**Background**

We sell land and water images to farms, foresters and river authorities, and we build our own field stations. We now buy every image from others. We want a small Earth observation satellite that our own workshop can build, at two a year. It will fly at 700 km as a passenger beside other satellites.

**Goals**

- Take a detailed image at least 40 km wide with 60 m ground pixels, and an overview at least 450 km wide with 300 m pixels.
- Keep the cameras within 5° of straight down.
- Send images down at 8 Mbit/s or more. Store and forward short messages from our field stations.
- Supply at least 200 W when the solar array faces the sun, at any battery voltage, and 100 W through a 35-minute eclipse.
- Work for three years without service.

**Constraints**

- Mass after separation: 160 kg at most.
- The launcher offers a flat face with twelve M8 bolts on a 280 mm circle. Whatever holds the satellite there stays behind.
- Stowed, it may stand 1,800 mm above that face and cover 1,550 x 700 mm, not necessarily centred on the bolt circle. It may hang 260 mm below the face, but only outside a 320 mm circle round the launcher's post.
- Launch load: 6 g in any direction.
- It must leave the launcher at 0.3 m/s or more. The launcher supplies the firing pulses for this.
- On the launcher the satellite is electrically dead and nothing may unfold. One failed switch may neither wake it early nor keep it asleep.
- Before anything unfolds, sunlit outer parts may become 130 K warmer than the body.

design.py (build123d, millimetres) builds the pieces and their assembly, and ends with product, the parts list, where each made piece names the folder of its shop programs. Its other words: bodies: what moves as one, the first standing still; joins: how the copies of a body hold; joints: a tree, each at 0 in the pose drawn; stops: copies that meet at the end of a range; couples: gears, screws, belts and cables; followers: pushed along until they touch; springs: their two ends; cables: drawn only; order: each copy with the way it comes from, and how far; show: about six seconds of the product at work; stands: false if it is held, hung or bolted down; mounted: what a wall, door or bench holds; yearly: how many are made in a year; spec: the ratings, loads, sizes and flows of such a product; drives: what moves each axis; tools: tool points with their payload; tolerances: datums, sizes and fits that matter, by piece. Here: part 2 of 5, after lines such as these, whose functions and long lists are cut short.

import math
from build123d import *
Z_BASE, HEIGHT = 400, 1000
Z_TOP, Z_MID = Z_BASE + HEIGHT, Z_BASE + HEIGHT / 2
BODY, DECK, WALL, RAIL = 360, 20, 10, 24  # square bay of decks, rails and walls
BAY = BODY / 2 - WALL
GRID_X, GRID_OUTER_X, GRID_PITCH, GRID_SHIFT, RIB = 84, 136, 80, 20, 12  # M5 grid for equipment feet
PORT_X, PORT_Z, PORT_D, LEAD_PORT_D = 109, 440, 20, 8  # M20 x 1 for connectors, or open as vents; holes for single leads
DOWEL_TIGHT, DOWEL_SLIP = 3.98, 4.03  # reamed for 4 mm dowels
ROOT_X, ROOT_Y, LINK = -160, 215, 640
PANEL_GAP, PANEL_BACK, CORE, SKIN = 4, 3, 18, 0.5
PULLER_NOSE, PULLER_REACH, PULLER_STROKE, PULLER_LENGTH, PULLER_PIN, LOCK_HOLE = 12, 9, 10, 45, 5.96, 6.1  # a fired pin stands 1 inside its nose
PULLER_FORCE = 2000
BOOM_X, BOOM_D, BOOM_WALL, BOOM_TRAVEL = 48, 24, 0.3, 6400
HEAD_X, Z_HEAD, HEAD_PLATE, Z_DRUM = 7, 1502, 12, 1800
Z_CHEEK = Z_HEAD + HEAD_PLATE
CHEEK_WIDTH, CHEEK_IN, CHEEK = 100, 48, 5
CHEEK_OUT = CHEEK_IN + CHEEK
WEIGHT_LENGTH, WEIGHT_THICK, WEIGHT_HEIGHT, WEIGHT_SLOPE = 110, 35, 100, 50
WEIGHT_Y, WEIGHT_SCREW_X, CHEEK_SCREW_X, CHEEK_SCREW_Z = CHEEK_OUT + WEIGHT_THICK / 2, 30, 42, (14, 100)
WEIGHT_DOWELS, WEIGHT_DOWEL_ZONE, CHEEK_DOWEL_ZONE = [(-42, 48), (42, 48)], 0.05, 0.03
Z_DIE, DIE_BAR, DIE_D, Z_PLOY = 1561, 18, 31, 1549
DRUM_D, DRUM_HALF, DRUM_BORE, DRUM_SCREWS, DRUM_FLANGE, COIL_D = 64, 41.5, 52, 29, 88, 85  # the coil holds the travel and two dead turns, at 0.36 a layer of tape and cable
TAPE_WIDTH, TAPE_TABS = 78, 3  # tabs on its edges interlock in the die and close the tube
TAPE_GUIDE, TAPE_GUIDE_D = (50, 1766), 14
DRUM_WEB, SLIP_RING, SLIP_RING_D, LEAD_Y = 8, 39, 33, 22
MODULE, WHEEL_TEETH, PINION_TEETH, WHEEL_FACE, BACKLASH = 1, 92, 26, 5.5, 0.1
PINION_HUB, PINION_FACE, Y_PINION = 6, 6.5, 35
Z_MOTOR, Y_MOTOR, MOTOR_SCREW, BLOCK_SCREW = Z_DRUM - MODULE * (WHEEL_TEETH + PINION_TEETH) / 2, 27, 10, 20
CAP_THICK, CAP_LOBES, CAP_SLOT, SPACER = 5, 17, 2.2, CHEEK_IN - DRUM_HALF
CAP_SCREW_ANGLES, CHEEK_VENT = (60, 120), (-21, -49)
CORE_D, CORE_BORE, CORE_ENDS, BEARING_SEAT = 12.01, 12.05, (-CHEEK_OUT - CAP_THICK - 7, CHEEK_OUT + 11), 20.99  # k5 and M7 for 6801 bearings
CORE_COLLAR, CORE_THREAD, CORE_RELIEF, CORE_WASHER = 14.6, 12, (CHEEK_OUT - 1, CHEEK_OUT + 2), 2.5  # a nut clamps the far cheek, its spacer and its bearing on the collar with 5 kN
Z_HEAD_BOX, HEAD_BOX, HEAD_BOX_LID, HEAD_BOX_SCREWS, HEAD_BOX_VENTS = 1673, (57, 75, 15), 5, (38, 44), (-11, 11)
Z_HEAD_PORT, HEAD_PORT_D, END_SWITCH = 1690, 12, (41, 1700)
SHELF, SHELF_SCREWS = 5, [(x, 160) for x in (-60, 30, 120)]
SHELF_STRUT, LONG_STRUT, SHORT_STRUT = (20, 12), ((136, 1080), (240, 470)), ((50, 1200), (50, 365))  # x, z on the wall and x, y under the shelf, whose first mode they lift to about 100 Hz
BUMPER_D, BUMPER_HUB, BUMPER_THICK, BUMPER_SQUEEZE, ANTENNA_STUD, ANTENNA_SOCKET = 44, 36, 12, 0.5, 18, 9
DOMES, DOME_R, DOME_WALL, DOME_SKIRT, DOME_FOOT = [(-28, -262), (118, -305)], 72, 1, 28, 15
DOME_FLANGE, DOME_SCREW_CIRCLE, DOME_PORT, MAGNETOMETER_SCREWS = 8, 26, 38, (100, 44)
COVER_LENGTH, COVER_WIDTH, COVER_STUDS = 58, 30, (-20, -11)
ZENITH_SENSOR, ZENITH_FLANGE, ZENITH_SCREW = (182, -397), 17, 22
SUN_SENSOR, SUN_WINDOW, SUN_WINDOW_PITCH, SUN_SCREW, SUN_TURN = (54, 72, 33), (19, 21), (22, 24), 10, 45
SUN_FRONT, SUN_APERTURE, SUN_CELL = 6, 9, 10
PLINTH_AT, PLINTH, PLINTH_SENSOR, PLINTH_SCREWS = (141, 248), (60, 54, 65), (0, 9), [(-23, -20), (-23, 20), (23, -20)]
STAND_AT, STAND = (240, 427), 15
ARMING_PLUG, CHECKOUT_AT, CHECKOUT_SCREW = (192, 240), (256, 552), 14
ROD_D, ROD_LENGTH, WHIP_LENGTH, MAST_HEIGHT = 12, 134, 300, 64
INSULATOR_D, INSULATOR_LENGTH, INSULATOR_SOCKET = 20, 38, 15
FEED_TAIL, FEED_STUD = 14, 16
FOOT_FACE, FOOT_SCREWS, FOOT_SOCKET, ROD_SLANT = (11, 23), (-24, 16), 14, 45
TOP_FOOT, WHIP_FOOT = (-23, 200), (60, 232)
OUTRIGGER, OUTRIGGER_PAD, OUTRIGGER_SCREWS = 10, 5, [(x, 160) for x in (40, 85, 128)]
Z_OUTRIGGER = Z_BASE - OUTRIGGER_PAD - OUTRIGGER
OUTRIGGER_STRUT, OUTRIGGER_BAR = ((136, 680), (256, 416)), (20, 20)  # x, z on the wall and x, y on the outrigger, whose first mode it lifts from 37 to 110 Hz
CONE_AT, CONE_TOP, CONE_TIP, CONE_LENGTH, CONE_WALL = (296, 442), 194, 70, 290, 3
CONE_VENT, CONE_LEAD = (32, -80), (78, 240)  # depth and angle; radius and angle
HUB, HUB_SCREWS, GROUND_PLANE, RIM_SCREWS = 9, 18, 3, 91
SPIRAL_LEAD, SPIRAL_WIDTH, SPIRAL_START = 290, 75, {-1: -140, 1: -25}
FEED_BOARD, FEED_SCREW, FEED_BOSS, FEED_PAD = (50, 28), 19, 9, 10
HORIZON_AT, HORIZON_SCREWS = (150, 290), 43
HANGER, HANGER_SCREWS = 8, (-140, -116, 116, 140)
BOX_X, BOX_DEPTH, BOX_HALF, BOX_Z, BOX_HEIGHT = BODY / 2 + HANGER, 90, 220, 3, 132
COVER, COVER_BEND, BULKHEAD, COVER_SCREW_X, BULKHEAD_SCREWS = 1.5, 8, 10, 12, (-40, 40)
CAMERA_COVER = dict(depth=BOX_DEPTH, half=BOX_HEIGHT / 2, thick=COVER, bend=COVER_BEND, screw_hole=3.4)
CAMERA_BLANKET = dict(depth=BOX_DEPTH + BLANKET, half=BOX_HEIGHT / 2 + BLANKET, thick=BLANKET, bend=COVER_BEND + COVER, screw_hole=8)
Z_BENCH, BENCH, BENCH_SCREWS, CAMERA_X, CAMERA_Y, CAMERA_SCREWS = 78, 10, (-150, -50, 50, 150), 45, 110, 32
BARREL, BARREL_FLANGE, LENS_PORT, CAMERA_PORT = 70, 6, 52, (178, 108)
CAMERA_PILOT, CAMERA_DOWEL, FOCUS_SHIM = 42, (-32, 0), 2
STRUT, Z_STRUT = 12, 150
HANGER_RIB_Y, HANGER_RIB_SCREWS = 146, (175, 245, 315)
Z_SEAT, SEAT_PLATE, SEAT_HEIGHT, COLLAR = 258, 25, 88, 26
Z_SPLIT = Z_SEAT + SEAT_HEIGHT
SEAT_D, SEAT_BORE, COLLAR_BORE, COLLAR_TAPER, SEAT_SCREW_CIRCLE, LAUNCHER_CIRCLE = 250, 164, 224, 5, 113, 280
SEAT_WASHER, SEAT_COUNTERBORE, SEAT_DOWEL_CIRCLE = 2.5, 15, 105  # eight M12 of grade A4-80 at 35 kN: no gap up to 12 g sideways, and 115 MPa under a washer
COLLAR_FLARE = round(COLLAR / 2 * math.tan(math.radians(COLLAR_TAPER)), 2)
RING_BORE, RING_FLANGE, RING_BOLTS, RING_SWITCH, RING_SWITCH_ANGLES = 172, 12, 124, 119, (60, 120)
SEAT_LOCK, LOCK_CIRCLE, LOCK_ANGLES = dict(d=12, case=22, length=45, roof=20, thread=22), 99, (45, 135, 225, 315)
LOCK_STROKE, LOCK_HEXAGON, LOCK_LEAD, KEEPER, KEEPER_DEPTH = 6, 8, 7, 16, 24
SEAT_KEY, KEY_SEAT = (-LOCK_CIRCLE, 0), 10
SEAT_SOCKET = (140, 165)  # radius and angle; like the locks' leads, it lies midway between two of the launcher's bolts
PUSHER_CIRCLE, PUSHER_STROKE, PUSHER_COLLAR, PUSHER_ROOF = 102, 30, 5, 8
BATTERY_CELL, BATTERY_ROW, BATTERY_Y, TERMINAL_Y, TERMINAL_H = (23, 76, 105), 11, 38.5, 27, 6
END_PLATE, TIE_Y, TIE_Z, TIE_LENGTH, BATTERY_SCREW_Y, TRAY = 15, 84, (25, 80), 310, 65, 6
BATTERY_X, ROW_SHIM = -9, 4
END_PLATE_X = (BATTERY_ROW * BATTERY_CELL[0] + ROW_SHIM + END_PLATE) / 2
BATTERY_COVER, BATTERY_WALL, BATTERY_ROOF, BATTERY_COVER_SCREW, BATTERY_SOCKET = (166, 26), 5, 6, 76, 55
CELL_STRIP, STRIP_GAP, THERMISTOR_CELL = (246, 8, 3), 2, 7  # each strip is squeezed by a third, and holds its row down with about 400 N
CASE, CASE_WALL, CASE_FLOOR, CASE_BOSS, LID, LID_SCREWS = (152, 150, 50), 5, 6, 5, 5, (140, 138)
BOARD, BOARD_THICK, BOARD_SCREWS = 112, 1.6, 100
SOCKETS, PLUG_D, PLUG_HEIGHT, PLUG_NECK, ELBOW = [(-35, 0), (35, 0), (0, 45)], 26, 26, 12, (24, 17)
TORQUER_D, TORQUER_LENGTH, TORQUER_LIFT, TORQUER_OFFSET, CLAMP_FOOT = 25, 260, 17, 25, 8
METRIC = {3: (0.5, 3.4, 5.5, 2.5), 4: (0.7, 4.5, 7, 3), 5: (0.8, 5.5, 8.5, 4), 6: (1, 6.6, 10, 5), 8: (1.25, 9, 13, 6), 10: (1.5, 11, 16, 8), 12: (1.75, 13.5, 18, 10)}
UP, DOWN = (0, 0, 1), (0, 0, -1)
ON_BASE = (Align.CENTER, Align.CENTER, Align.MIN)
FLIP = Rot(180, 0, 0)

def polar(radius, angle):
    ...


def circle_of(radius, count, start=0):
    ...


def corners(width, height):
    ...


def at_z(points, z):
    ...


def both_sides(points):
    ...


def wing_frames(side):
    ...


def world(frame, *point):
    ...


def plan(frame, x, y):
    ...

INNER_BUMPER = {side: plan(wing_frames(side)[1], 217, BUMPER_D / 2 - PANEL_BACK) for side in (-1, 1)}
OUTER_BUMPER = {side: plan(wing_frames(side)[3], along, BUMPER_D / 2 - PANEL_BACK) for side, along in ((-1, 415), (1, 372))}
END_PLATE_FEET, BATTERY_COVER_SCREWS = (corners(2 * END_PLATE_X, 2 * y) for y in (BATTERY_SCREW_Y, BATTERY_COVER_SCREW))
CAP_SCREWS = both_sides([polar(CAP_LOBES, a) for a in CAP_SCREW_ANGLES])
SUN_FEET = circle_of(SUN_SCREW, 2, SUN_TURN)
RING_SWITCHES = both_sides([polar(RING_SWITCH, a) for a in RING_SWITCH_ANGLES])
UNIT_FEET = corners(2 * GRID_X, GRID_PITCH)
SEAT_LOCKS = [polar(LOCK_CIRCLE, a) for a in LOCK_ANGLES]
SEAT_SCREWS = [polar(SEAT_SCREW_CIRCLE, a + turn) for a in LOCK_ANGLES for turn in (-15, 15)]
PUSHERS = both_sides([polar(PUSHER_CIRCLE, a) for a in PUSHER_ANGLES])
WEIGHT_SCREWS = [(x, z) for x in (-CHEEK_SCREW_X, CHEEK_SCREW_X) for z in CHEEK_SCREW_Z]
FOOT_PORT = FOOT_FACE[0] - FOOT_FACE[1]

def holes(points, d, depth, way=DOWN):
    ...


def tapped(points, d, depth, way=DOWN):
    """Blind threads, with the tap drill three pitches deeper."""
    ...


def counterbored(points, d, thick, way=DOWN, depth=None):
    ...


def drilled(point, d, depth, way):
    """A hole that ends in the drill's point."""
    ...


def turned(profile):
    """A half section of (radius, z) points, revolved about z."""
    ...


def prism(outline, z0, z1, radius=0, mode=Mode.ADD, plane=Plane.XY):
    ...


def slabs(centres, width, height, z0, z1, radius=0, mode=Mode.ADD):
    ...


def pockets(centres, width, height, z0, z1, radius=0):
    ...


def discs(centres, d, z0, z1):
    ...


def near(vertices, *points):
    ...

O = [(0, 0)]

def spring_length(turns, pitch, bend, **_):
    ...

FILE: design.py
def cheek():
    """In the plane of the drum, with the drum's axis at the origin."""
    height = Z_DRUM - Z_CHEEK
    slabs([(0, -height / 2)], CHEEK_WIDTH, height, 0, CHEEK)
    discs(O, CHEEK_WIDTH, 0, CHEEK)
    holes([(0, 0, CHEEK)], CORE_BORE, CHEEK)
    holes([(x, z - height, CHEEK) for x, z in WEIGHT_SCREWS], 5.5, CHEEK)
    holes([(x, z - height, CHEEK) for x, z in WEIGHT_DOWELS], DOWEL_SLIP, CHEEK)
    holes([(TAPE_GUIDE[0] - HEAD_X, TAPE_GUIDE[1] - Z_DRUM, CHEEK)], 3, CHEEK)
    holes([(0, Z_HEAD_PORT - Z_DRUM, CHEEK)], HEAD_PORT_D, CHEEK)


def make_near_cheek():
    with BuildPart() as part:
        cheek()
        holes(at_z(CAP_SCREWS, CHEEK), 3, CHEEK)
        holes([(*CHEEK_VENT, CHEEK)], 3.4, CHEEK)
        holes([(x, y + Z_HEAD_BOX - Z_DRUM, CHEEK) for x, y in corners(*HEAD_BOX_SCREWS)], 4, CHEEK)
    return part.part


def make_far_cheek():
    with BuildPart() as part:
        cheek()
        holes([(s * BLOCK_SCREW, Z_MOTOR - Z_DRUM - 10, CHEEK) for s in (-1, 1)], 4.5, CHEEK)
        holes([(END_SWITCH[0] - HEAD_X, END_SWITCH[1] - Z_DRUM, CHEEK)], 8, CHEEK)
    return part.part


def make_tape_guide():
    height = CHEEK_IN - TAPE_WIDTH / 2
    with BuildPart() as part:
        turned([(1.7, 0), (TAPE_GUIDE_D / 2, 0), (TAPE_GUIDE_D / 2, height - 1), (TAPE_GUIDE_D / 2 - 1, height), (3, height), (3, height - 3.5), (1.7, height - 3.5)])
    return part.part


def make_die_bar():
    face, span = HEAD_X + WEIGHT_LENGTH / 2 - BOOM_X, CHEEK_OUT + WEIGHT_THICK
    with BuildPart() as part:
        with BuildSketch() as outline:
            Polygon((face, -span), (face + 6, -span), (face + 6, span), (face, span), align=None)
            Circle(DIE_D / 2 + 4)
            fillet(near(outline.vertices(), (face, -14), (face, 14)), 6)
        extrude(amount=DIE_BAR)
        holes([(0, 0, DIE_BAR)], DIE_D, DIE_BAR)
        holes([(face + 6, s * WEIGHT_Y, DIE_BAR / 2) for s in (-1, 1)], 5.5, 6, (-1, 0, 0))
    return part.part


def make_ring_die():
    """A barb holds it against the tape's drag."""
    bore, r, top = BOOM_D / 2 + 0.4, DIE_D / 2 - 0.03, DIE_BAR + 3
    with BuildPart() as part:
        turned([(bore, -12), (18, -12), (18, 0), (r, 0), (r, DIE_BAR + 0.1), (r + 0.35, DIE_BAR + 0.1), (r + 0.35, DIE_BAR + 0.8), (r - 0.4, top), (bore + 1.6, top), (bore + 1.6, top - 7), (bore + 0.4, top - 9), (bore, top - 11)])
    return part.part


def make_drum():
    r, rim, h, seat = DRUM_D / 2, DRUM_FLANGE / 2, DRUM_HALF, BEARING_SEAT / 2
    with BuildPart() as part:
        turned([(seat, 0.4 - h), (seat + 0.4, -h), (rim, -h), (rim, 2 - h), (r, 2 - h), (r, h - 2), (rim, h - 2), (rim, h), (DRUM_BORE / 2, h), (DRUM_BORE / 2, DRUM_WEB - h), (9, DRUM_WEB - h), (9, 5 - h), (seat, 5 - h)])
        tapped(at_z(circle_of(DRUM_SCREWS, 4), h), 3, 9)
        holes([(r, 0, LEAD_Y)], 6, r - DRUM_BORE / 2 + 0.2, (-1, 0, 0))  # the tape's conductors enter here
    return part.part


def tooth_gaps(teeth, z0, z1):
    """Involute teeth of 20 degrees, with a tooth on +x."""
    pitch = MODULE * teeth / 2
    base, root, tip = pitch * math.cos(math.radians(20)), pitch - 1.25 * MODULE, pitch + 1.1 * MODULE

    def involute(r):
        angle = math.acos(min(base / r, 1))
        return math.tan(angle) - angle

    def flank(r, way):
        return polar(r, way * math.degrees((math.pi * MODULE / 2 + BACKLASH) / (2 * pitch) - involute(pitch) + involute(r)))

    start = max(base, root)
    with BuildSketch() as gap:
        with BuildLine():
            for way in (-1, 1):
                ThreePointArc(*[flank(r, way) for r in (start, pitch, tip)])
                if start > root:
                    Line(flank(root, way), flank(start, way))
            for r in (root, tip):
                Line(flank(r, -1), flank(r, 1))
        make_face()
    with BuildSketch(Plane.XY.offset(z0)) as gaps:
        with PolarLocations(0, teeth, 180 / teeth):
            add(gap.sketch)
    extrude(gaps.sketch, z1 - z0, dir=UP, mode=Mode.SUBTRACT)


def wheel_blank():
    spigot, tip, seat = DRUM_BORE / 2 - 0.03, MODULE * (WHEEL_TEETH / 2 + 1), BEARING_SEAT / 2
    return [(9, -8), (spigot - 0.5, -8), (spigot, -7.5), (spigot, 0), (tip, 0), (tip, WHEEL_FACE), (seat + 0.4, WHEEL_FACE), (seat, WHEEL_FACE - 0.4), (seat, -5), (9, -5)]


def make_drum_wheel():
    with BuildPart() as part:
        turned(wheel_blank())
        tooth_gaps(WHEEL_TEETH, 0, WHEEL_FACE)
        counterbored(at_z(circle_of(DRUM_SCREWS, 4), WHEEL_FACE), 3, WHEEL_FACE, depth=3)
    return part.part


def pinion_blank():
    tip, top = MODULE * (PINION_TEETH / 2 + 1), PINION_HUB + PINION_FACE
    return [(3, 0), (6.5, 0), (6.5, PINION_HUB), (tip, PINION_HUB), (tip, top), (3, top)]


def make_pinion():
    with BuildPart() as part:
        turned(pinion_blank())
        tooth_gaps(PINION_TEETH, PINION_HUB, PINION_HUB + PINION_FACE)
        holes([(6.5, 0, PINION_HUB / 2)], 3, 6.5, (-1, 0, 0))
    return part.part


def core_section(d):
    (start, end), (neck, thread), r, seat = CORE_ENDS, CORE_RELIEF, d / 2, DRUM_HALF - 5
    collar = [(r, seat - 3), (CORE_COLLAR / 2, seat - 3), (CORE_COLLAR / 2, seat), (r, seat)]
    tail = [(r, neck - 2.5 * (r - 5.6)), (5.6, neck), (4.8, neck), (4.8, thread), (CORE_THREAD / 2, thread), (CORE_THREAD / 2, end - 1.2), (4.8, end)]
    return [(0, start), (5.2, start), (r, start + r - 5.2), *collar, *tail, (0, end)]


def make_drum_core():
    r = CORE_D / 2
    with BuildPart() as part:
        turned(core_section(CORE_D))
        holes([(0, 0, CORE_ENDS[1])], 6, CORE_ENDS[1] - LEAD_Y + 6)
        holes([(r, 0, -CHEEK_OUT - CAP_THICK)], 4, 2 * r, (-1, 0, 0))
        holes([(r, 0, LEAD_Y)], 5, r - 1.5, (-1, 0, 0))  # for the slip ring's lead
    return part.part


def make_core_spacer():
    with BuildPart() as part:
        turned([(6.05, 0), (CORE_COLLAR / 2, 0), (CORE_COLLAR / 2, SPACER), (6.05, SPACER)])
    return part.part


def make_core_cap():
    with BuildPart() as part:
        with BuildSketch() as outline:
            Circle(CAP_LOBES - 1)
            with PolarLocations(CAP_LOBES, 6):
                Circle(5.5)
            fillet(outline.vertices(), 2.1)
        extrude(amount=CAP_THICK)
        pockets(O, 60, 4.1, CAP_THICK - CAP_SLOT, CAP_THICK)
        holes([(0, 0, CAP_THICK)], 12.2, CAP_THICK)
        holes(at_z(CAP_SCREWS, CAP_THICK), 3.4, CAP_THICK)
    return part.part


def make_motor_block():
    """The motor's axis is z; +y points away from the drum."""
    length = CHEEK_IN - Y_MOTOR
    with BuildPart() as part:
        slabs([(0, 6)], 2 * BLOCK_SCREW + 12, 34, 0, length, 3)
        pockets([(0, -10)], 31, 51, 4, length, 12)
        holes([(0, 0, 4)], 14, 4)
        holes(at_z(circle_of(MOTOR_SCREW, 2), 4), 3.4, 4)
        tapped([(s * BLOCK_SCREW, 10, length) for s in (-1, 1)], 4, 9)
    return part.part


def make_gearmotor():
    with BuildPart() as part:
        turned([(0, -70), (11, -70), (13, -68), (13, -34), (12.5, -34), (12.5, -33), (13, -33), (13, 0), (6.98, 0), (6.98, 2), (3.02, 2), (3.02, -10), (0, -10)])
        holes(at_z(circle_of(MOTOR_SCREW, 2), 0), 3, 6)
    return part.part


def make_motor_shaft():
    with BuildPart() as part:
        discs(O, 5.98, -10, 20)
        pockets([(3.5, 0)], 2, 6, 6, 20)
    return part.part


def make_head_box():
    width, height, depth = HEAD_BOX
    with BuildPart() as part:
        slabs(O, width, height, 0, depth, 2)
        pockets(O, 28, height - 10, 0, depth, 5)
        holes(at_z(corners(*HEAD_BOX_SCREWS), depth), 4.5, depth)
        holes([(width / 2, y, depth / 2) for y in HEAD_BOX_VENTS], 3, (width - 28) / 2, (-1, 0, 0))
    return part.part


def make_head_box_lid():
    with BuildPart() as part:
        slabs(O, *HEAD_BOX[:2], 0, HEAD_BOX_LID, 2)
        holes(at_z(corners(*HEAD_BOX_SCREWS), HEAD_BOX_LID), 4.5, HEAD_BOX_LID)
    return part.part


def make_boom_tube():
    """One tape, 0.127 thick, is drawn thicker and in three lengths: tube, ploy and coil"""
    with BuildPart() as part:
        discs(O, BOOM_D, 0, Z_PLOY - Z_HEAD)
        holes([(0, 0, 0)], BOOM_D - 2 * BOOM_WALL, Z_PLOY - Z_HEAD, UP)
    return part.part


def make_tape_ploy():
    """The length of tape that opens from the tube to the flat on the drum: height, x of its crown, half of its wrap."""
    flat = HEAD_X + COIL_D / 2 - BOOM_X + 1
    rows = [(Z_PLOY, BOOM_D / 2, 178.8), (1580, BOOM_D / 2, 178.8), (1610, BOOM_D / 2, 176), (1650, BOOM_D / 2, 157), (1690, BOOM_D / 2, 122), (1730, BOOM_D / 2, 76), (1770, 8.5, 32), (Z_DRUM, flat, 2)]
    with BuildPart() as part:
        for z, crown, wrap in rows:
            radius = (TAPE_WIDTH - TAPE_TABS) / 2 / math.radians(wrap)
            outer, inner = ([(crown - radius + polar(r, a)[0], polar(r, a)[1]) for a in (-wrap, 0, wrap)] for r in (radius, radius - BOOM_WALL))
            with BuildSketch(Plane.XY.offset(z - Z_PLOY)):
                with BuildLine():
                    ThreePointArc(*outer)
                    Line(outer[2], inner[2])
                    ThreePointArc(*inner[::-1])
                    Line(inner[0], outer[0])
                make_face()
        loft()
    return part.part


def make_tape_coil():
    with BuildPart() as part:
        turned([(DRUM_D / 2, -TAPE_WIDTH / 2), (COIL_D / 2, -TAPE_WIDTH / 2), (COIL_D / 2, TAPE_WIDTH / 2), (DRUM_D / 2, TAPE_WIDTH / 2)])
    return part.part


# Shelves and their sensors
def shelf(side):
    _, inner, _, outer = wing_frames(side)
    clear = 8 - PANEL_BACK
    prism([(-90, side * 145), (BODY / 2, side * 145), plan(outer, 450, clear), plan(outer, 70, clear), plan(inner, LINK - 70, clear), plan(inner, 90, clear)], 0, SHELF, 8)
    holes([(x, side * y, SHELF) for x, y in SHELF_SCREWS], 5.5, SHELF)
    holes([(x, side * y, SHELF) for _, (x, y) in (LONG_STRUT, SHORT_STRUT)], 5.5, SHELF)
    holes(at_z([INNER_BUMPER[side], OUTER_BUMPER[side]], SHELF), 9, SHELF)
    holes([(CHECKOUT_AT[0] + s * CHECKOUT_SCREW, side * CHECKOUT_AT[1], SHELF) for s in (-1, 1)], 4.5, SHELF)


def make_near_shelf():
    with BuildPart() as part:
        shelf(-1)
        for cx, cy in DOMES:
            holes([(cx + x, cy + y, SHELF) for x, y in circle_of(DOME_SCREW_CIRCLE, 3, 30)], 5.5, SHELF)
            holes([(cx, cy + DOME_PORT, SHELF)], LEAD_PORT_D, SHELF)
        holes([(ZENITH_SENSOR[0] + s * ZENITH_SCREW, ZENITH_SENSOR[1], SHELF) for s in (-1, 1)], 4.5, SHELF)
    return part.part


def make_far_shelf():
    with BuildPart() as part:
        shelf(1)
        holes([(PLINTH_AT[0] + x, PLINTH_AT[1] + y, SHELF) for x, y in PLINTH_SCREWS], 4.5, SHELF)
        holes([(STAND_AT[0] + x, STAND_AT[1] + y, SHELF) for x, y in SUN_FEET], 4.5, SHELF)
        holes([(TOP_FOOT[0] + x, TOP_FOOT[1], SHELF) for x in FOOT_SCREWS], 4.5, SHELF)
        holes([(TOP_FOOT[0] + FOOT_PORT - 1, TOP_FOOT[1], SHELF)], LEAD_PORT_D, SHELF)
        holes([(*ARMING_PLUG, SHELF)], 14, SHELF)
        holes([(40, 280, SHELF), (150, 380, SHELF)], 80, SHELF)  # lightening holes
    return part.part


def strut_frame(ends, side, level=Z_TOP):
    """The frame of a strut, with z from the wall to the plate at that level, and its length."""
    (x0, z), (x1, y) = ends
    foot = Vector(x0, side * BODY / 2, z)
    run = Vector(x1, side * y, level) - foot
    return Plane(foot, x_dir=run.cross(Vector(UP)), z_dir=run), run.length


def strut_ends(ends, side, level):
    """Its two end faces in that frame: the height on the axis, and the way into the bar."""
    frame, length = strut_frame(ends, side, level)
    return [(z, frame.to_local_coords(frame.origin + Vector(way))) for z, way in ((0, (0, side, 0)), (length, DOWN if level > frame.origin.Z else UP))]


def make_strut(ends, side, bar=SHELF_STRUT, level=Z_TOP):
    faces = strut_ends(ends, side, level)
    with BuildPart() as part:
        slabs(O, *bar, -30, faces[1][0] + 30)
        for z, inward in faces:
            split(bisect_by=Plane((0, 0, z), z_dir=inward))
            holes([(0, 0, z)], 5, bar[1] + 2, inward)
    return part.part


def make_dome_base():
    r, top = DOME_R - DOME_WALL - 0.1, DOME_FOOT + DOME_FLANGE
    with BuildPart() as part:
        turned([(0, 0), (47, 0), (47, DOME_FOOT), (r, DOME_FOOT), (r, top - 0.5), (r - 0.5, top), (0, top)])
        tapped(at_z(circle_of(DOME_SCREW_CIRCLE, 3, 30), 0), 5, 12, UP)
        holes([(0, DOME_PORT, top)], LEAD_PORT_D, top)
        holes(at_z(corners(*MAGNETOMETER_SCREWS), top), 3, DOME_FLANGE)
        for angle in (-90, 30, 150):
            tapped([(*polar(r, angle), top - DOME_FLANGE / 2)], 3, 6.5, (*polar(-1, angle), 0))
    return part.part


def make_dome():
    inner = DOME_R - DOME_WALL
    with BuildPart() as part:
        with BuildSketch(Plane.XZ):
            with BuildLine():
                CenterArc((0, 0), DOME_R, 0, 90)
                Line((0, DOME_R), (0, inner))
                CenterArc((0, 0), inner, 0, 90)
                Polyline((inner, 0), (inner, -DOME_SKIRT), (DOME_R, -DOME_SKIRT), (DOME_R, 0))
            make_face()
        revolve(axis=Axis.Z)
        for angle in (-90, 30, 150):
            holes([(*polar(DOME_R + 1, angle), DOME_FLANGE / 2 - DOME_SKIRT)], 3.4, 3, (*polar(-1, angle), 0))
    return part.part


def make_magnetometer():
    with BuildPart() as part:
        slabs(O, 114, 58, 0, 4, 6)
        slabs(O, 88, 58, 4, 25, 3)
        holes(at_z(corners(*MAGNETOMETER_SCREWS), 4), 3.4, 4)
    return part.part


def make_dome_cover():
    """An oval guard, taped on the dome until launch; the dome's centre is the origin."""
    with BuildPart() as part:
        Sphere(DOME_R + 3, rotation=(90, 0, 90))
        Sphere(DOME_R + 0.1, rotation=(90, 0, 90), mode=Mode.SUBTRACT)
        with BuildSketch():
            SlotOverall(COVER_LENGTH, COVER_WIDTH)
        extrude(amount=2 * DOME_R, mode=Mode.INTERSECT)
        with Locations(*[Rot(0, math.degrees(x / DOME_R), 0) * Pos(0, 0, DOME_R + 2) for x in COVER_STUDS]):
            Cylinder(2.5, 3.5, align=ON_BASE)
    return part.part


def make_streamer(latitude, length):
    """A ribbon 20 wide that lies on a dome, along a circle of latitude about z, from +x on."""
    half = math.degrees(10 / DOME_R)
    with BuildPart() as part:
        with BuildSketch(Plane.XZ):
            with BuildLine():
                outer = CenterArc((0, 0), DOME_R + 1, latitude - half, 2 * half)
                inner = CenterArc((0, 0), DOME_R + 0.15, latitude - half, 2 * half)
                Line(outer @ 0, inner @ 0)
                Line(outer @ 1, inner @ 1)
            make_face()
        revolve(axis=Axis.Z, revolution_arc=length)
    return part.part


def make_tag():
    """A ribbon that hangs from its cover to the shelf."""
    with BuildPart() as part:
        with BuildSketch(Plane.XZ):
            with BuildLine():
                Polyline((40, 0.8), (66, 0.8), (66, 0), (40, 0))
                ThreePointArc((40, 0), (22, 20), (0, 34))
                Line((0, 34), (0, 34.9))
                ThreePointArc((0, 34.9), (22.6, 20.5), (40.4, 0.8))
                Line((40.4, 0.8), (40, 0.8))
            make_face()
        extrude(amount=9, both=True)
    return part.part


def make_zenith_sensor():
    with BuildPart() as part:
        turned([(0, 0), (35, 0), (35, ZENITH_FLANGE), (28, ZENITH_FLANGE), (28, 58), (20, 58), (20, 55), (0, 55)])
        holes(at_z(circle_of(ZENITH_SCREW, 2), 0), 4, 9, UP)
        for angle in (-85, -40):
            holes([(*polar(35, angle), ZENITH_FLANGE - 5)], 6, 4, (*polar(-1, angle), 0))
    return part.part


def make_red_cap():
    with BuildPart() as part:
        turned([(28.3, 0), (31.5, 0), (31.5, 45), (30, 46.5), (0, 46.5), (0, 43.5), (28.3, 43.5)])
    return part.part


def make_stub_antenna(d, height, tip=0):
    """A helix in a white radome, on an M8 stud; its SMA socket stands free under the bumper."""
    with BuildPart() as part:
        turned([(0, -ANTENNA_STUD - ANTENNA_SOCKET), (3.2, -ANTENNA_STUD - ANTENNA_SOCKET), (3.2, -ANTENNA_STUD), (4, -ANTENNA_STUD), (4, 0), (d / 2, 0), (d / 2, height), (0, height)])
        fillet(part.edges().filter_by(GeomType.CIRCLE).sort_by(Axis.Z)[-1], d / 5)
        if tip:
            discs(O, 5, height, height + tip)
    return part.part

def make_sun_sensor():
    """The windows face +z; it stands on its -y side. Behind each, a black bore throws its shadow on a cell, whose currents give two angles up to 55 degrees."""
    width, height, depth = SUN_SENSOR
    with BuildPart() as part:
        slabs(O, width, height, 0, depth, 2)
        pockets(corners(*SUN_WINDOW_PITCH), *SUN_WINDOW, depth - 1.5, depth, 1.6)
        pockets(circle_of(height / 2 - 7.5, 2, 90), 34, 3.2, depth - 2, depth, 1.55)
        pockets([(0, 4)], width - 10, height - 30, 0, depth - SUN_FRONT, 6)  # wiring room
        holes(at_z(corners(*SUN_WINDOW_PITCH), depth), SUN_APERTURE, SUN_FRONT)
        holes([(0, height / 2 - 3.2, depth)], 2.5, 4)
        holes([(-width / 2, 10, depth / 2)], 6, 5, (1, 0, 0))
        tapped([(s * SUN_SCREW, -height / 2, depth / 2) for s in (-1, 1)], 4, 11, (0, 1, 0))
        tapped(at_z(circle_of(height / 2 - 5.5, 2, 90), 0), 3, 6, UP)
    return part.part


def make_sun_sensor_lid():
    with BuildPart() as part:
        slabs(O, *SUN_SENSOR[:2], -2, 0, 2)
        holes(at_z(circle_of(SUN_SENSOR[1] / 2 - 5.5, 2, 90), 0), 3.4, 2)
    return part.part


def make_sensor_window():
    with BuildPart() as part:
        slabs(O, SUN_WINDOW[0] - 0.4, SUN_WINDOW[1] - 0.4, 0, 1.2, 1.6)
    return part.part


def make_sensor_plinth():
    width, depth, height = PLINTH
    screws = [(PLINTH_SENSOR[0] + x, PLINTH_SENSOR[1] + y) for x, y in SUN_FEET]
    with BuildPart() as part:
        slabs(O, width, depth, 0, height, 3)
        pockets([(5.5, 5)], width - 16, depth - 18, 0, height - 6, 8.5)
        tapped(at_z(PLINTH_SCREWS, 0), 4, 9, UP)
        holes(at_z(screws, height), 4.5, 6)
    return part.part


def make_sensor_stand():
    with BuildPart() as part:
        slabs(O, 32, 24, 0, STAND, 4)
        holes(at_z(circle_of(SUN_SCREW, 2), STAND), 4.5, STAND)
    return part.part


def make_checkout_connector():
    with BuildPart() as part:
        slabs(O, 48, 28, 0, 20, 3)
        holes(at_z(circle_of(CHECKOUT_SCREW, 2), 0), 4, 9, UP)
    return part.part


# Antennas
def make_mast():
    r, top = ROD_D / 2, MAST_HEIGHT
    with BuildPart() as part:
        turned([(1.5, -ANTENNA_STUD), (3.2, -ANTENNA_STUD), (4, 0.8 - ANTENNA_STUD), (4, -2.5), (3.1, -2.5), (3.1, 0), (r, 0), (r, top - 0.5), (r - 0.5, top), (1.5, top)])
        tapped([(0, 0, top)], 6, FEED_TAIL + 2)
    return part.part


def make_rod_feed():
    """The screen ends on its M6 tail, which is screwed into foot or mast, and the core on its insulated M4 stud, which is screwed into the rod"""
    r, top = ROD_D / 2, INSULATOR_SOCKET + FEED_STUD
    with BuildPart() as part:
        turned([(0, -FEED_TAIL), (3, -FEED_TAIL), (3, 0), (r, 0), (r, INSULATOR_SOCKET), (2, INSULATOR_SOCKET), (2, top), (0, top)])
    return part.part


def make_insulator():
    r, bore, top = INSULATOR_D / 2 - 0.05, ROD_D / 2 + 0.05, INSULATOR_LENGTH
    with BuildPart() as part:
        turned([(bore, 0), (r - 1, 0), (r, 1), (r, top - 1), (r - 1, top), (bore, top), (bore, top - INSULATOR_SOCKET), (2.25, top - INSULATOR_SOCKET), (2.25, INSULATOR_SOCKET), (bore, INSULATOR_SOCKET)])
    return part.part


def make_rod(length):
    with BuildPart() as part:
        discs(O, ROD_D, 0, length)
        tapped([(0, 0, 0)], 4, 10, UP)
    return part.part


def make_rod_foot():
    """Its base is y = 0; the rod leans toward +x."""
    x, y = FOOT_FACE
    with BuildPart() as part:
        prism([(-30, 0), (x + 11, 0), (x + 11, y - 11), (x - 11, y + 11), (-10, y + 11), (-30, 14)], -14, 14)
        drilled((x, y, 0), INSULATOR_D, FOOT_SOCKET, (*polar(-1, ROD_SLANT), 0))
        holes([(x, y, 0)], 6, 40, (*polar(-1, ROD_SLANT), 0))
        tapped([(s, 0, 0) for s in FOOT_SCREWS], 4, 7.2, (0, 1, 0))
    return part.part


def make_outrigger():
    with BuildPart() as part:
        prism([(25, 142), (150, 142), (176, 180), (176, 200), (CONE_AT[0] + 42, CONE_AT[1] + 3), (CONE_AT[0] + 2, CONE_AT[1] + 42), (25, 290)], 0, OUTRIGGER, 14)
        holes(at_z(OUTRIGGER_SCREWS, OUTRIGGER), 6.6, OUTRIGGER)
        holes([(*CONE_AT, OUTRIGGER)], 12, OUTRIGGER)
        holes([(CONE_AT[0] + x, CONE_AT[1] + y, OUTRIGGER) for x, y in circle_of(HUB_SCREWS, 3)], 5, OUTRIGGER)
        holes([(*HORIZON_AT, OUTRIGGER)], 68, OUTRIGGER)
        holes([(HORIZON_AT[0] + x, HORIZON_AT[1] + y, OUTRIGGER) for x, y in circle_of(HORIZON_SCREWS, 4, 45)], 4.5, OUTRIGGER)
        holes([(WHIP_FOOT[0], WHIP_FOOT[1] + y, OUTRIGGER) for y in FOOT_SCREWS], 4.5, OUTRIGGER)
        holes([(WHIP_FOOT[0], WHIP_FOOT[1] + FOOT_PORT - 1, OUTRIGGER)], LEAD_PORT_D, OUTRIGGER)
        holes([(*OUTRIGGER_STRUT[1], OUTRIGGER)], 5.5, OUTRIGGER)
        x, y = polar(*CONE_LEAD)
        holes([(CONE_AT[0] + x, CONE_AT[1] + y, OUTRIGGER)], 16, OUTRIGGER)
    return part.part


def make_outrigger_pad():
    (x0, y), (x1, _) = OUTRIGGER_SCREWS[0], OUTRIGGER_SCREWS[-1]
    with BuildPart() as part:
        slabs([((x0 + x1) / 2, y)], x1 - x0 + 28, 34, 0, OUTRIGGER_PAD, 6)
        holes(at_z(OUTRIGGER_SCREWS, OUTRIGGER_PAD), 6.6, OUTRIGGER_PAD)
    return part.part


def make_cone_hub():
    with BuildPart() as part:
        turned([(6, 0), (27, 0), (27, HUB - 1), (26, HUB), (6, HUB)])
        holes(at_z(circle_of(HUB_SCREWS, 3), HUB), 5.5, HUB)
    return part.part


def make_ground_plane():
    rings, spoke = [(27, 47), (50, 67), (70, RIM_SCREWS - 5)], 5
    with BuildPart() as part:
        with BuildSketch() as wheel:
            Circle(CONE_TOP / 2)
            for inner, outer in rings[::-1]:
                Circle(outer, mode=Mode.SUBTRACT)
                Circle(inner)
            with PolarLocations(0, 4, 0, 180):
                Rectangle(2 * RIM_SCREWS, spoke)
        extrude(amount=GROUND_PLANE)
        holes([(0, 0, GROUND_PLANE)], 12, GROUND_PLANE)
        holes(at_z(circle_of(HUB_SCREWS, 3), GROUND_PLANE), 5.5, GROUND_PLANE)
        holes(at_z(circle_of(RIM_SCREWS, 4), GROUND_PLANE), 3.2, GROUND_PLANE)
    return part.part


def make_hub_washer():
    with BuildPart() as part:
        discs(O, 92, -GROUND_PLANE, 0)
        holes(at_z(circle_of(HUB_SCREWS, 3), 0), 5.5, GROUND_PLANE)
    return part.part


def cone_radius(depth):
    return (CONE_TOP + (CONE_TIP - CONE_TOP) * depth / CONE_LENGTH) / 2


def make_cone():
    floor = CONE_WALL - CONE_LENGTH
    with BuildPart() as part:
        turned([(RIM_SCREWS - 5, 0), (cone_radius(0), 0), (cone_radius(CONE_LENGTH - 3), 3 - CONE_LENGTH), (CONE_TIP / 2 - 3, -CONE_LENGTH), (3, -CONE_LENGTH), (3, floor),
                (cone_radius(-floor) - CONE_WALL, floor), (cone_radius(22) - CONE_WALL, -22), (RIM_SCREWS - 5, -12)])
        discs(circle_of(FEED_SCREW, 2), 8, floor, floor + FEED_BOSS)
        holes(at_z(circle_of(FEED_SCREW, 2), floor + FEED_BOSS), 2.3, FEED_BOSS)
        holes(at_z(circle_of(RIM_SCREWS, 4), 0), 2.3, 9)
        depth, angle = CONE_VENT
        holes([(*polar(cone_radius(depth) + 1, angle), -depth)], 6, CONE_WALL + 3, (*polar(-1, angle), 0))
    return part.part


def spiral(depth, lift=0, ahead=0):
    """A point of a spiral arm, which starts on +x at the cone's rim and runs down to the left hand."""
    return (*polar(cone_radius(depth) + lift, 360 * depth / SPIRAL_LEAD + ahead), -depth)


def make_spiral_arm():
    """The foil is drawn 0.7 thick"""
    with BuildPart() as part:
        for k in range(25):
            depth = 3 + (CONE_LENGTH - 8) * k / 24
            outer, inner = ([spiral(depth, lift, a)[:2] for a in (-SPIRAL_WIDTH / 2, 0, SPIRAL_WIDTH / 2)] for lift in (0.8, 0.1))
            with BuildSketch(Plane.XY.offset(-depth)):
                with BuildLine():
                    ThreePointArc(*outer)
                    Line(outer[2], inner[2])
                    ThreePointArc(*inner[::-1])
                    Line(inner[0], outer[0])
                make_face()
        loft()
    return part.part


def make_feed_board():
    with BuildPart() as part:
        slabs(O, *FEED_BOARD, 0, BOARD_THICK)
        holes(at_z(circle_of(FEED_SCREW, 2), BOARD_THICK), 3.2, BOARD_THICK)
    return part.part


def make_horizon_sensor():
    """Its window looks down through the outrigger. Its beams, at 100, 220 and 340 degrees from +x, pass cone, whip and camera hanger."""
    with BuildPart() as part:
        turned([(0, -16), (30, -16), (30, 0), (49.5, 0), (49.5, 70), (36, 76), (36, 102), (0, 102)])
        holes(at_z(circle_of(HORIZON_SCREWS, 4, 45), 0), 4, 9, UP)
    return part.part


# Cameras
def make_camera_hanger():
    """Drawn in the y-z plane of the satellite."""
    half = [(BOX_HALF, BOX_Z), (BOX_HALF, BOX_Z + BOX_HEIGHT), (BAY, 260), (BAY, Z_BASE + DECK), (104, Z_BASE + DECK), (104, 368), (50, 356), (50, 315)]
    with BuildPart() as part:
        prism(half + [(-y, z) for y, z in half[::-1]], 0, HANGER, 4)
        holes([(y, Z_BASE + DECK / 2, HANGER) for y in HANGER_SCREWS], 6.6, HANGER)
        holes([(s * OUTRIGGER_SCREWS[0][1], Z_STRUT, HANGER) for s in (-1, 1)], 6.6, HANGER)
        holes([(y, Z_BENCH + BENCH / 2, HANGER) for y in BENCH_SCREWS], 5.5, HANGER)
        holes([(s * (BOX_HALF - BULKHEAD), BOX_Z + BOX_HEIGHT / 2 + z, HANGER) for s in (-1, 1) for z in BULKHEAD_SCREWS], 5.5, HANGER)
        holes([(s * CAMERA_PORT[0], CAMERA_PORT[1], HANGER) for s in (-1, 1)], 14, HANGER)
        holes([(s * HANGER_RIB_Y, z, HANGER) for s in (-1, 1) for z in HANGER_RIB_SCREWS], 4.5, HANGER)
    return part.part


def make_hanger_rib():
    """Drawn in the x-z plane of the satellite, from the hanger's face on."""
    with BuildPart() as part:
        prism([(0, 140), (72, 140), (90, 260), (68, 335), (0, 335)], -HANGER / 2, HANGER / 2, 3)
        holes([(57, z, HANGER / 2) for z in (212, 243, 293)], 9, HANGER)
        tapped([(0, z, 0) for z in HANGER_RIB_SCREWS], 4, 10, (1, 0, 0))
    return part.part


def make_camera_strut():
    """Braces the hanger from the deck against launch loads; drawn in the x-z plane"""
    x, face, top = OUTRIGGER_SCREWS[0][0], BODY / 2, Z_OUTRIGGER
    outline = [(x - 10, top), (x - 10, top - STRUT), (x + 9, top - STRUT), (face - 22, Z_STRUT + 2), (face - 22, Z_STRUT - 10), (face, Z_STRUT - 10), (face, Z_STRUT + 10), (x + 28, top)]
    with BuildPart() as part:
        prism(outline, -STRUT / 2, STRUT / 2, 2)
        holes([(x, top, 0)], 6.6, STRUT, (0, -1, 0))
        tapped([(face, Z_STRUT, 0)], 6, 14, (-1, 0, 0))
    return part.part


def make_camera_bench():
    cameras = both_sides([(CAMERA_X, CAMERA_Y)])
    with BuildPart() as part:
        slabs([(43, 0)], 86, 2 * BENCH_SCREWS[-1] + 20, 0, BENCH, 3)
        holes(at_z(cameras, BENCH), CAMERA_PILOT, BENCH)
        holes([(x + CAMERA_DOWEL[0], y + CAMERA_DOWEL[1], BENCH) for x, y in cameras], DOWEL_TIGHT, BENCH)
        pockets([(CAMERA_X + 3, 0)], 50, 110, 3, BENCH, 10)
        holes([(cx + x, cy + y, BENCH) for cx, cy in cameras for x, y in circle_of(CAMERA_SCREWS, 3)], 4.5, BENCH)
        tapped([(0, y, BENCH / 2) for y in BENCH_SCREWS], 5, 10, (1, 0, 0))
    return part.part


def make_camera_barrel():
    pilot = CAMERA_PILOT / 2 - 0.03
    with BuildPart() as part:
        turned([(18, 3), (pilot - 0.5, 3), (pilot, 2.5), (pilot, 0), (38, 0), (38, -BARREL_FLANGE), (27, -BARREL_FLANGE), (27, -BARREL), (24.5, -BARREL), (24, 0.5 - BARREL), (24, -BARREL_FLANGE), (18, -BARREL_FLANGE)])
        holes(at_z(circle_of(CAMERA_SCREWS, 3), 0), 4.5, BARREL_FLANGE)
    return part.part


def make_objective(length, aperture):
    with BuildPart() as part:
        turned([(0, 0), (23.95, 0), (23.95, -length), (aperture / 2, -length), (aperture / 2, 4 - length), (0, 1 - length)])
    return part.part


def make_focus_shim():
    """Lapped on the collimator until its camera is in focus within 0.02"""
    with BuildPart() as part:
        discs(O, 80, 0, FOCUS_SHIM)
        holes([(0, 0, FOCUS_SHIM)], CAMERA_PILOT + 0.5, FOCUS_SHIM)
        holes(at_z(circle_of(CAMERA_SCREWS, 3) + [CAMERA_DOWEL], FOCUS_SHIM), 4.5, FOCUS_SHIM)
    return part.part


def make_detector():
    pilot = CAMERA_PILOT / 2 - 0.03
    with BuildPart() as part:
        turned([(0, 8), (16, 8), (16, -6), (pilot - 0.5, -6), (pilot, -5.5), (pilot, 0), (38, 0), (38, 38), (0, 38)])
        holes(at_z(circle_of(CAMERA_SCREWS, 3), 0), 4, 11, UP)
        holes([(*CAMERA_DOWEL, 0)], DOWEL_SLIP, 6, UP)
    return part.part


def make_bulkhead():
    depth, half = BOX_DEPTH - COVER, BOX_HEIGHT / 2 - COVER
    with BuildPart() as part:
        with BuildSketch() as outline:
            Polygon((0, -half), (depth, -half), (depth, half), (0, half), align=None)
            fillet(outline.vertices().group_by(Axis.X)[-1], COVER_BEND + 1)
        extrude(amount=BULKHEAD, both=True)
        pockets([(depth / 2 + 7, 0)], depth - 26, 2 * half - 14, 3 - BULKHEAD, BULKHEAD, 10)
        tapped([(0, y, 0) for y in BULKHEAD_SCREWS], 5, 10, (1, 0, 0))
        for s in (-1, 1):
            tapped([(COVER_SCREW_X, s * half, 0)], 3, 8, (0, -s, 0))
    return part.part


def camera_wrap(depth, half, thick, bend, screw_hole):
    with BuildSketch(Plane.XZ) as section:
        Polygon((0, -half), (depth, -half), (depth, half), (0, half), (0, half - thick), (depth - thick, half - thick), (depth - thick, thick - half), (0, thick - half), align=None)
        fillet([v for v in section.vertices() if v.X > depth - thick / 2], bend + thick)
        fillet([v for v in section.vertices() if abs(v.X - depth + thick) < 0.01], bend)
    extrude(section.sketch, BOX_HALF, both=True)
    holes(at_z(both_sides([(CAMERA_X, CAMERA_Y)]), -half), LENS_PORT, thick, UP)
    holes(at_z(both_sides([(COVER_SCREW_X, BOX_HALF - BULKHEAD)]), half), screw_hole, 2 * half)


def make_camera_cover():
    with BuildPart() as part:
        camera_wrap(**CAMERA_COVER)
    return part.part


def make_camera_blanket():
    with BuildPart() as part:
        camera_wrap(**CAMERA_BLANKET)
    return part.part


# Separation system
def make_seat_plate():
    with BuildPart() as part:
        discs(O, LAUNCHER_CIRCLE + 28, 0, SEAT_PLATE)
        holes([(0, 0, SEAT_PLATE)], SEAT_BORE - 4, SEAT_PLATE)
        holes(at_z(circle_of(LAUNCHER_CIRCLE / 2, 12), SEAT_PLATE), 9, SEAT_PLATE)  # 12 x M8 on PCD 280, to the launcher
        holes(at_z(SEAT_LOCKS, SEAT_PLATE), SEAT_LOCK["case"] + 2, SEAT_PLATE)
        holes(at_z(SEAT_SCREWS, 0), METRIC[12][1], SEAT_PLATE, UP)
        holes(at_z(SEAT_SCREWS, 0), 25, SEAT_COUNTERBORE, UP)
        holes(at_z(circle_of(SEAT_DOWEL_CIRCLE, 2), SEAT_PLATE), 8.03, SEAT_PLATE)
        holes([(*polar(*SEAT_SOCKET), SEAT_PLATE)], PORT_D, SEAT_PLATE)
    return part.part


def make_seat():
    """Its collar is a cone, which frees the ring in the first millimetres."""
    r, bore, top = SEAT_D / 2, COLLAR_BORE / 2, SEAT_HEIGHT + COLLAR
    with BuildPart() as part:
        turned([(SEAT_BORE / 2, 0), (r, 0), (r, top - 1), (r - 1, top), (bore + COLLAR_FLARE, top), (bore - COLLAR_FLARE, SEAT_HEIGHT), (SEAT_BORE / 2, SEAT_HEIGHT)])
        holes(at_z(RING_SWITCHES, top), 6.1, 3)
        holes([(*SEAT_KEY, SEAT_HEIGHT)], 7.98, KEY_SEAT + 2)
        holes(at_z(PUSHERS, 0), 24, SEAT_HEIGHT - PUSHER_ROOF, UP)
        holes(at_z(PUSHERS, SEAT_HEIGHT), 10, PUSHER_ROOF)
        holes(at_z(SEAT_LOCKS, 0), SEAT_LOCK["case"] + 2, SEAT_HEIGHT - SEAT_LOCK["roof"], UP)
        holes(at_z(SEAT_LOCKS, SEAT_HEIGHT), 13, SEAT_LOCK["roof"])
        tapped(at_z(SEAT_SCREWS, 0), 12, 26, UP)
        holes(at_z(circle_of(SEAT_DOWEL_CIRCLE, 2), 0), 7.98, KEY_SEAT + 2, UP)
        for angle in LOCK_ANGLES:
            holes([(*polar(r, angle), SEAT_HEIGHT - 2 * KEEPER_DEPTH)], 6, r - LOCK_CIRCLE - 10, (*polar(-1, angle), 0))
            holes([(*polar(r, angle), LOCK_LEAD)], 9, r - LOCK_CIRCLE - 10, (*polar(-1, angle), 0))
    return part.part


def make_separation_ring():
    r, top = COLLAR_BORE / 2 - 0.05, Z_BASE - Z_SPLIT
    with BuildPart() as part:
        turned([(RING_BORE / 2, 0), (r - COLLAR_FLARE - 1, 0), (r - COLLAR_FLARE + 0.09, 1), (r + COLLAR_FLARE, COLLAR), (r + COLLAR_FLARE, top - RING_FLANGE), (RING_BOLTS + 9, top - RING_FLANGE), (RING_BOLTS + 9, top), (RING_BORE / 2, top)])
        holes(at_z(circle_of(RING_BOLTS, 12, 15), top), 9, RING_FLANGE)
        holes(at_z(RING_SWITCHES, top), 8, RING_FLANGE)
        tapped(at_z(SEAT_LOCKS, 0), SEAT_LOCK["d"], SEAT_LOCK["thread"] + 3, UP)
        holes([(*SEAT_KEY, 0)], 8.5, 8, UP)
    return part.part


def make_pusher():
    top = PUSHER_COLLAR + PUSHER_STROKE + PUSHER_ROOF
    with BuildPart() as part:
        turned([(0, -10), (7, -10), (8, -9), (8, 0), (11.9, 0), (11.9, PUSHER_COLLAR), (4.97, PUSHER_COLLAR), (4.97, top - 0.8), (4.17, top), (0, top)])
    return part.part


def make_switch(nose):
    """An M8 x 1 switch or terminal post, whose nose points toward -z."""
    with BuildPart() as part:
        turned([(0, -nose), (4, -nose), (4, 0), (6, 0), (6, 16), (3.5, 20), (0, 20)])
    return part.part


# Equipment in the bay
def make_battery_cell():
    with BuildPart() as part:
        slabs(O, *BATTERY_CELL[:2], 0, BATTERY_CELL[2], 3)
        discs(circle_of(TERMINAL_Y, 2, 90), 7, BATTERY_CELL[2], BATTERY_CELL[2] + TERMINAL_H)
    return part.part


def make_cell_link():
    with BuildPart() as part:
        slabs(O, BATTERY_CELL[0] + 9, 9, 0, 1, 3)
    return part.part


def make_end_plate():
    height = BATTERY_CELL[2]
    with BuildPart() as part:
        slabs([(0, height / 2)], 2 * TIE_Y + 18, height, 0, END_PLATE, 3)
        pockets([(s * 37, height / 2 + 7) for s in (-1, 1)], 64, height - 32, 6, END_PLATE, 10)
        holes([(s * TIE_Y, z, END_PLATE) for s in (-1, 1) for z in TIE_Z], 6.6, END_PLATE)
        tapped([(s * BATTERY_SCREW_Y, 0, END_PLATE / 2) for s in (-1, 1)], 6, 14, (0, 1, 0))
        tapped([(s * BATTERY_COVER_SCREW, height, END_PLATE / 2) for s in (-1, 1)], 4, 11, (0, -1, 0))
    return part.part


def make_row_shim():
    """Milled for its own row, from 1.5 to 6.5 thick, to stand 0.2 over the gap that is measured, and bonded on the last cell: the tie rods then close both rows alike, and the heater's warmth passes"""
    with BuildPart() as part:
        slabs(O, BATTERY_CELL[1] - 2, BATTERY_CELL[2], 0, ROW_SHIM, 3)
    return part.part


def make_battery_cover():
    """It shuts in terminals, links and fuse, and its two ribs hold the rows down. Each pole has a socket of its own, which is mated last"""
    (width, height), length = BATTERY_COVER, 2 * END_PLATE_X - END_PLATE
    rib, side, inside = CELL_STRIP[1] / 2, width / 2 - BATTERY_WALL, height - BATTERY_ROOF
    with BuildPart() as part:
        slabs(O, length + 2 * END_PLATE, width, 0, height, 3)
        pockets(O, length, 2 * side, 0, STRIP_GAP, 6.5)
        pockets(O, length, 2 * (BATTERY_Y - rib), 0, inside, 6.5)
        pockets(both_sides([(0, (side + BATTERY_Y + rib) / 2)]), length, side - BATTERY_Y - rib, 0, inside, 6.5)
        holes(at_z(BATTERY_COVER_SCREWS, height), 4.5, height)
        holes(at_z(both_sides([(0, BATTERY_SOCKET)]), height), PORT_D, BATTERY_ROOF)
    return part.part


def make_battery_tray():
    """It keeps the heaters' warmth from the deck: about 0.8 W/K."""
    with BuildPart() as part:
        slabs(O, 2 * END_PLATE_X + END_PLATE, 2 * TIE_Y + 18, 0, TRAY, 3)
        pockets(both_sides([(0, BATTERY_Y)]), 2 * END_PLATE_X - END_PLATE, BATTERY_CELL[1] - 10, 0, TRAY, 7)
        holes(at_z(END_PLATE_FEET, TRAY), 6.6, TRAY)
    return part.part


def make_block(width, height, thick, radius=2):
    with BuildPart() as part:
        slabs(O, width, height, 0, thick, radius)
    return part.part


def unit_body(depth):
    slabs(O, *CASE[:2], 0, depth, 3)
    slabs(O, 2 * GRID_X + 14, CASE[1], 0, CASE_FLOOR, 3)
    holes(at_z(UNIT_FEET, CASE_FLOOR), 5.5, CASE_FLOOR)


def make_unit_case():
    bosses = corners(BOARD_SCREWS, BOARD_SCREWS)
    with BuildPart() as part:
        unit_body(CASE[2])
        pockets(O, CASE[0] - 2 * CASE_WALL, CASE[1] - 2 * CASE_WALL, CASE_FLOOR, CASE[2], 20)
        discs(bosses, 7, CASE_FLOOR, CASE_FLOOR + CASE_BOSS)
        tapped(at_z(bosses, CASE_FLOOR + CASE_BOSS), 3, 6)
        tapped(at_z(corners(*LID_SCREWS), CASE[2]), 3, 7.5)
    return part.part


def make_unit_lid():
    with BuildPart() as part:
        slabs(O, *CASE[:2], 0, LID, 3)
        holes(at_z(corners(*LID_SCREWS), LID), 3.4, LID)
        holes(at_z(SOCKETS, LID), PORT_D, LID)
    return part.part


def make_board():
    with BuildPart() as part:
        slabs(O, BOARD, BOARD, 0, BOARD_THICK)
        holes(at_z(corners(BOARD_SCREWS, BOARD_SCREWS), BOARD_THICK), 3.2, BOARD_THICK)
    return part.part


def connector_body(height):
    r = PLUG_D / 2
    turned([(0, -PLUG_NECK), (PORT_D / 2, -PLUG_NECK), (PORT_D / 2, 0), (r + 0.5, 0), (r + 0.5, 3), (r - 2, 3), (r - 2, 6), (r, 6), (r, height - 4), (r - 2, height), (0, height)])


def make_connector():
    """A keyed miniature socket with an M20 x 1 neck round an insert 13 across, with its plug mated; the leads leave by an end 22 across."""
    with BuildPart() as part:
        connector_body(PLUG_HEIGHT)
    return part.part


def make_elbow_connector():
    """The same, with the leads leaving toward +x."""
    reach, height = ELBOW
    with BuildPart() as part:
        connector_body(height + 14)
        with BuildSketch(Plane.YZ):
            with Locations((0, height)):
                Circle(9.5)
        extrude(amount=reach)
    return part.part


def make_arming_plug():
    with BuildPart() as part:
        turned([(0, -7), (7, -7), (7, 0), (11, 0), (11, 3), (9, 3), (9, 7), (10.5, 7), (10.5, 34), (7, 42), (0, 42)])
    return part.part


def make_bought_unit():
    depth = CASE[2] + LID
    with BuildPart() as part:
        unit_body(depth)
        discs(SOCKETS[:2], PLUG_D, depth, depth + PLUG_HEIGHT - 4)
        discs(SOCKETS[:2], PLUG_D - 4, depth, depth + PLUG_HEIGHT)
    return part.part


def make_torque_rod():
    with BuildPart() as part:
        discs(O, TORQUER_D - 0.1, -TORQUER_LENGTH / 2, TORQUER_LENGTH / 2)
    return part.part


def make_rod_clamp():
    r = TORQUER_D / 2 + 4
    with BuildPart() as part:
        with BuildSketch() as outline:
            Polygon((-r, -TORQUER_LIFT), (TORQUER_OFFSET + 7, -TORQUER_LIFT), (TORQUER_OFFSET + 7, CLAMP_FOOT - TORQUER_LIFT), (r, CLAMP_FOOT - TORQUER_LIFT), (r, 0), (-r, 0), align=None)
            Circle(r)
            fillet(near(outline.vertices(), (r, CLAMP_FOOT - TORQUER_LIFT)), 3.2)
        extrude(amount=7, both=True)
        holes([(0, 0, 7)], TORQUER_D, 14)
        holes([(TORQUER_OFFSET, CLAMP_FOOT - TORQUER_LIFT, 0)], 5.5, CLAMP_FOOT, (0, -1, 0))
    return part.part


# Standard parts
def make_screw(d, length):
    _, _, head, key = METRIC[d]
    with BuildPart() as part:
        discs(O, d, -length, 0)
        discs(O, head, 0, d)
        with BuildSketch(Plane.XY.offset(d)):
            RegularPolygon(key / 2, 6, major_radius=False)
        extrude(amount=-0.55 * d, mode=Mode.SUBTRACT)
    return part.part


def make_button_screw(d, length):
    """ISO 7380"""
    rim, top = 0.95 * d, 0.55 * d
    with BuildPart() as part:
        with BuildSketch(Plane.XZ):
            with BuildLine():
                Polyline((0.38 * d, top), (0, top), (0, -length), (d / 2, -length), (d / 2, 0), (rim, 0), (rim, 0.08 * d))
                RadiusArc((rim, 0.08 * d), (0.38 * d, top), -1.2 * d)
            make_face()
        revolve(axis=Axis.Z)
        with BuildSketch(Plane.XY.offset(top)):
            RegularPolygon(0.3 * d, 6, major_radius=False)
        extrude(amount=-0.3 * d, mode=Mode.SUBTRACT)
    return part.part


def make_tapping_screw():
    with BuildPart() as part:
        turned([(0, -9.5), (0.6, -9.5), (1.45, -8), (1.45, 0), (2.8, 0), (2.8, 1.2), (1.8, 2.2), (0, 2.2)])
    return part.part


def make_stud(d, length):
    with BuildPart() as part:
        turned([(0, -length), (0.38 * d, -length), (d / 2, 0.12 * d - length), (d / 2, 0), (0, 0)])
    return part.part


def make_dowel(d, length):
    with BuildPart() as part:
        discs(O, d, 0, length)
        chamfer(part.edges().filter_by(GeomType.CIRCLE), d / 10)
    return part.part


def make_ring(bore, outside, thick):
    with BuildPart() as part:
        turned([(bore / 2, 0), (outside / 2, 0), (outside / 2, thick), (bore / 2, thick)])
    return part.part


def make_saddle():
    """A clip for a bundle of 12 that runs along y."""
    with BuildPart() as part:
        with BuildSketch(Plane.XZ):
            Polygon((-12, 0), (12, 0), (12, 0.8), (6, 0.8), (6, 7), (-6, 7), (-6, 0.8), (-12, 0.8), align=None)
            with Locations((0, 7)):
                Circle(6.9)
                Circle(6.1, mode=Mode.SUBTRACT)
        extrude(amount=4, both=True)
    return part.part


def make_nut(d, flats, thick):
    with BuildPart() as part:
        with BuildSketch():
            RegularPolygon(flats / 2, 6, major_radius=False)
            Circle(d / 2, mode=Mode.SUBTRACT)
        extrude(amount=thick)
    return part.part


# Every copy's place, listed in the order of assembly. Each screw, stud and switch is locked with thread adhesive, which is not listed as a join
PLACES, BODIES, JOINS, JOINTS, STOPS, FOLLOWERS, SPRINGS, DRIVES = {}, {"seat": []}, [], [], [], [], [], []
SIDES = {-1: "near", 1: "far"}


def facing(origin, z_dir, x_dir=None):
    return Plane(origin, x_dir=x_dir, z_dir=z_dir).location


def heading(frame, direction=UP):
    return [round(v, 5) + 0.0 for v in (frame * Pos(*direction)).position - frame.position]


def place(piece, where, body="body"):
    PLACES.setdefault(piece, []).append(where)
    name = f"{piece}-{len(PLACES[piece])}"
    BODIES.setdefault(body, []).append(name)
    return name


def last(piece, back=0):
    return f"{piece}-{len(PLACES[piece]) - back}"


def put(piece, places, way=None, body="body", travel=60, join=None, **words):
    """Steps that bring these copies in: from way, or else along each one's own z."""
    steps = {}
    for where in places if isinstance(places, list) else [places]:
        name, way_in = place(piece, where, body), tuple(way or heading(where))
        steps.setdefault(way_in, {"put": [], **(words or {"from": way_in, "travel": travel})})["put"].append(name)
        JOINS.extend([name, other, how] for other, how in join or [])
    return list(steps.values())


def screws(piece, frame, points, z, down=False, body="body", travel=45):
    """Screws whose heads bear at the frame's height z, on top or (down) from underneath."""
    return put(piece, [frame * Pos(x, y, z) * (FLIP if down else Location()) for x, y in points], body=body, travel=travel)


def group(name, steps, way, travel):
    return [{"group": name, "steps": steps}, {"put": ["@" + name], "from": way, "travel": travel}]


def joint(name, kind, on, frame, axis, span=None, **words):
    JOINTS.append({"name": name, "type": kind, "on": on, "moves": words.pop("moves", name), "at": world(frame, 0, 0, 0), "axis": heading(frame, axis), **({"range": span} if span else {}), **words})


def stop(name, at, *between):
    STOPS.append({"joint": name, "at": at, "between": between})


def spring(copy, start, end):
    SPRINGS.append({"copy": copy, "from": start, "to": end})


def torsion_spring(piece, frame, sizes, hand, first_body, second_body):
    r, y, top = sizes["radius"], hand * sizes["bend"], spring_length(**sizes)
    spring(last(piece), [first_body, world(frame, r, -y, -sizes["leg"])], [second_body, world(frame, r, y, top + sizes["leg"])])


def fired(name, frame, on, parts, way, stroke, newtons):
    """The moving part of a pyrotechnic unit: parts are its case and that part."""
    joint(name, "slide", on, frame, way, [0, stroke])
    DRIVES.append({"joint": name, "by": parts, "rated": newtons, "peak": 1.5 * newtons, "speed": 500, "brake": True})


def puller(name, frame, on):
    pair = [place("Pin puller", frame, on), place("Puller pin", frame, name)]
    fired(name, frame, on, pair, UP, PULLER_STROKE, PULLER_FORCE)
    return [{"put": pair, "from": heading(frame), "travel": 35}]
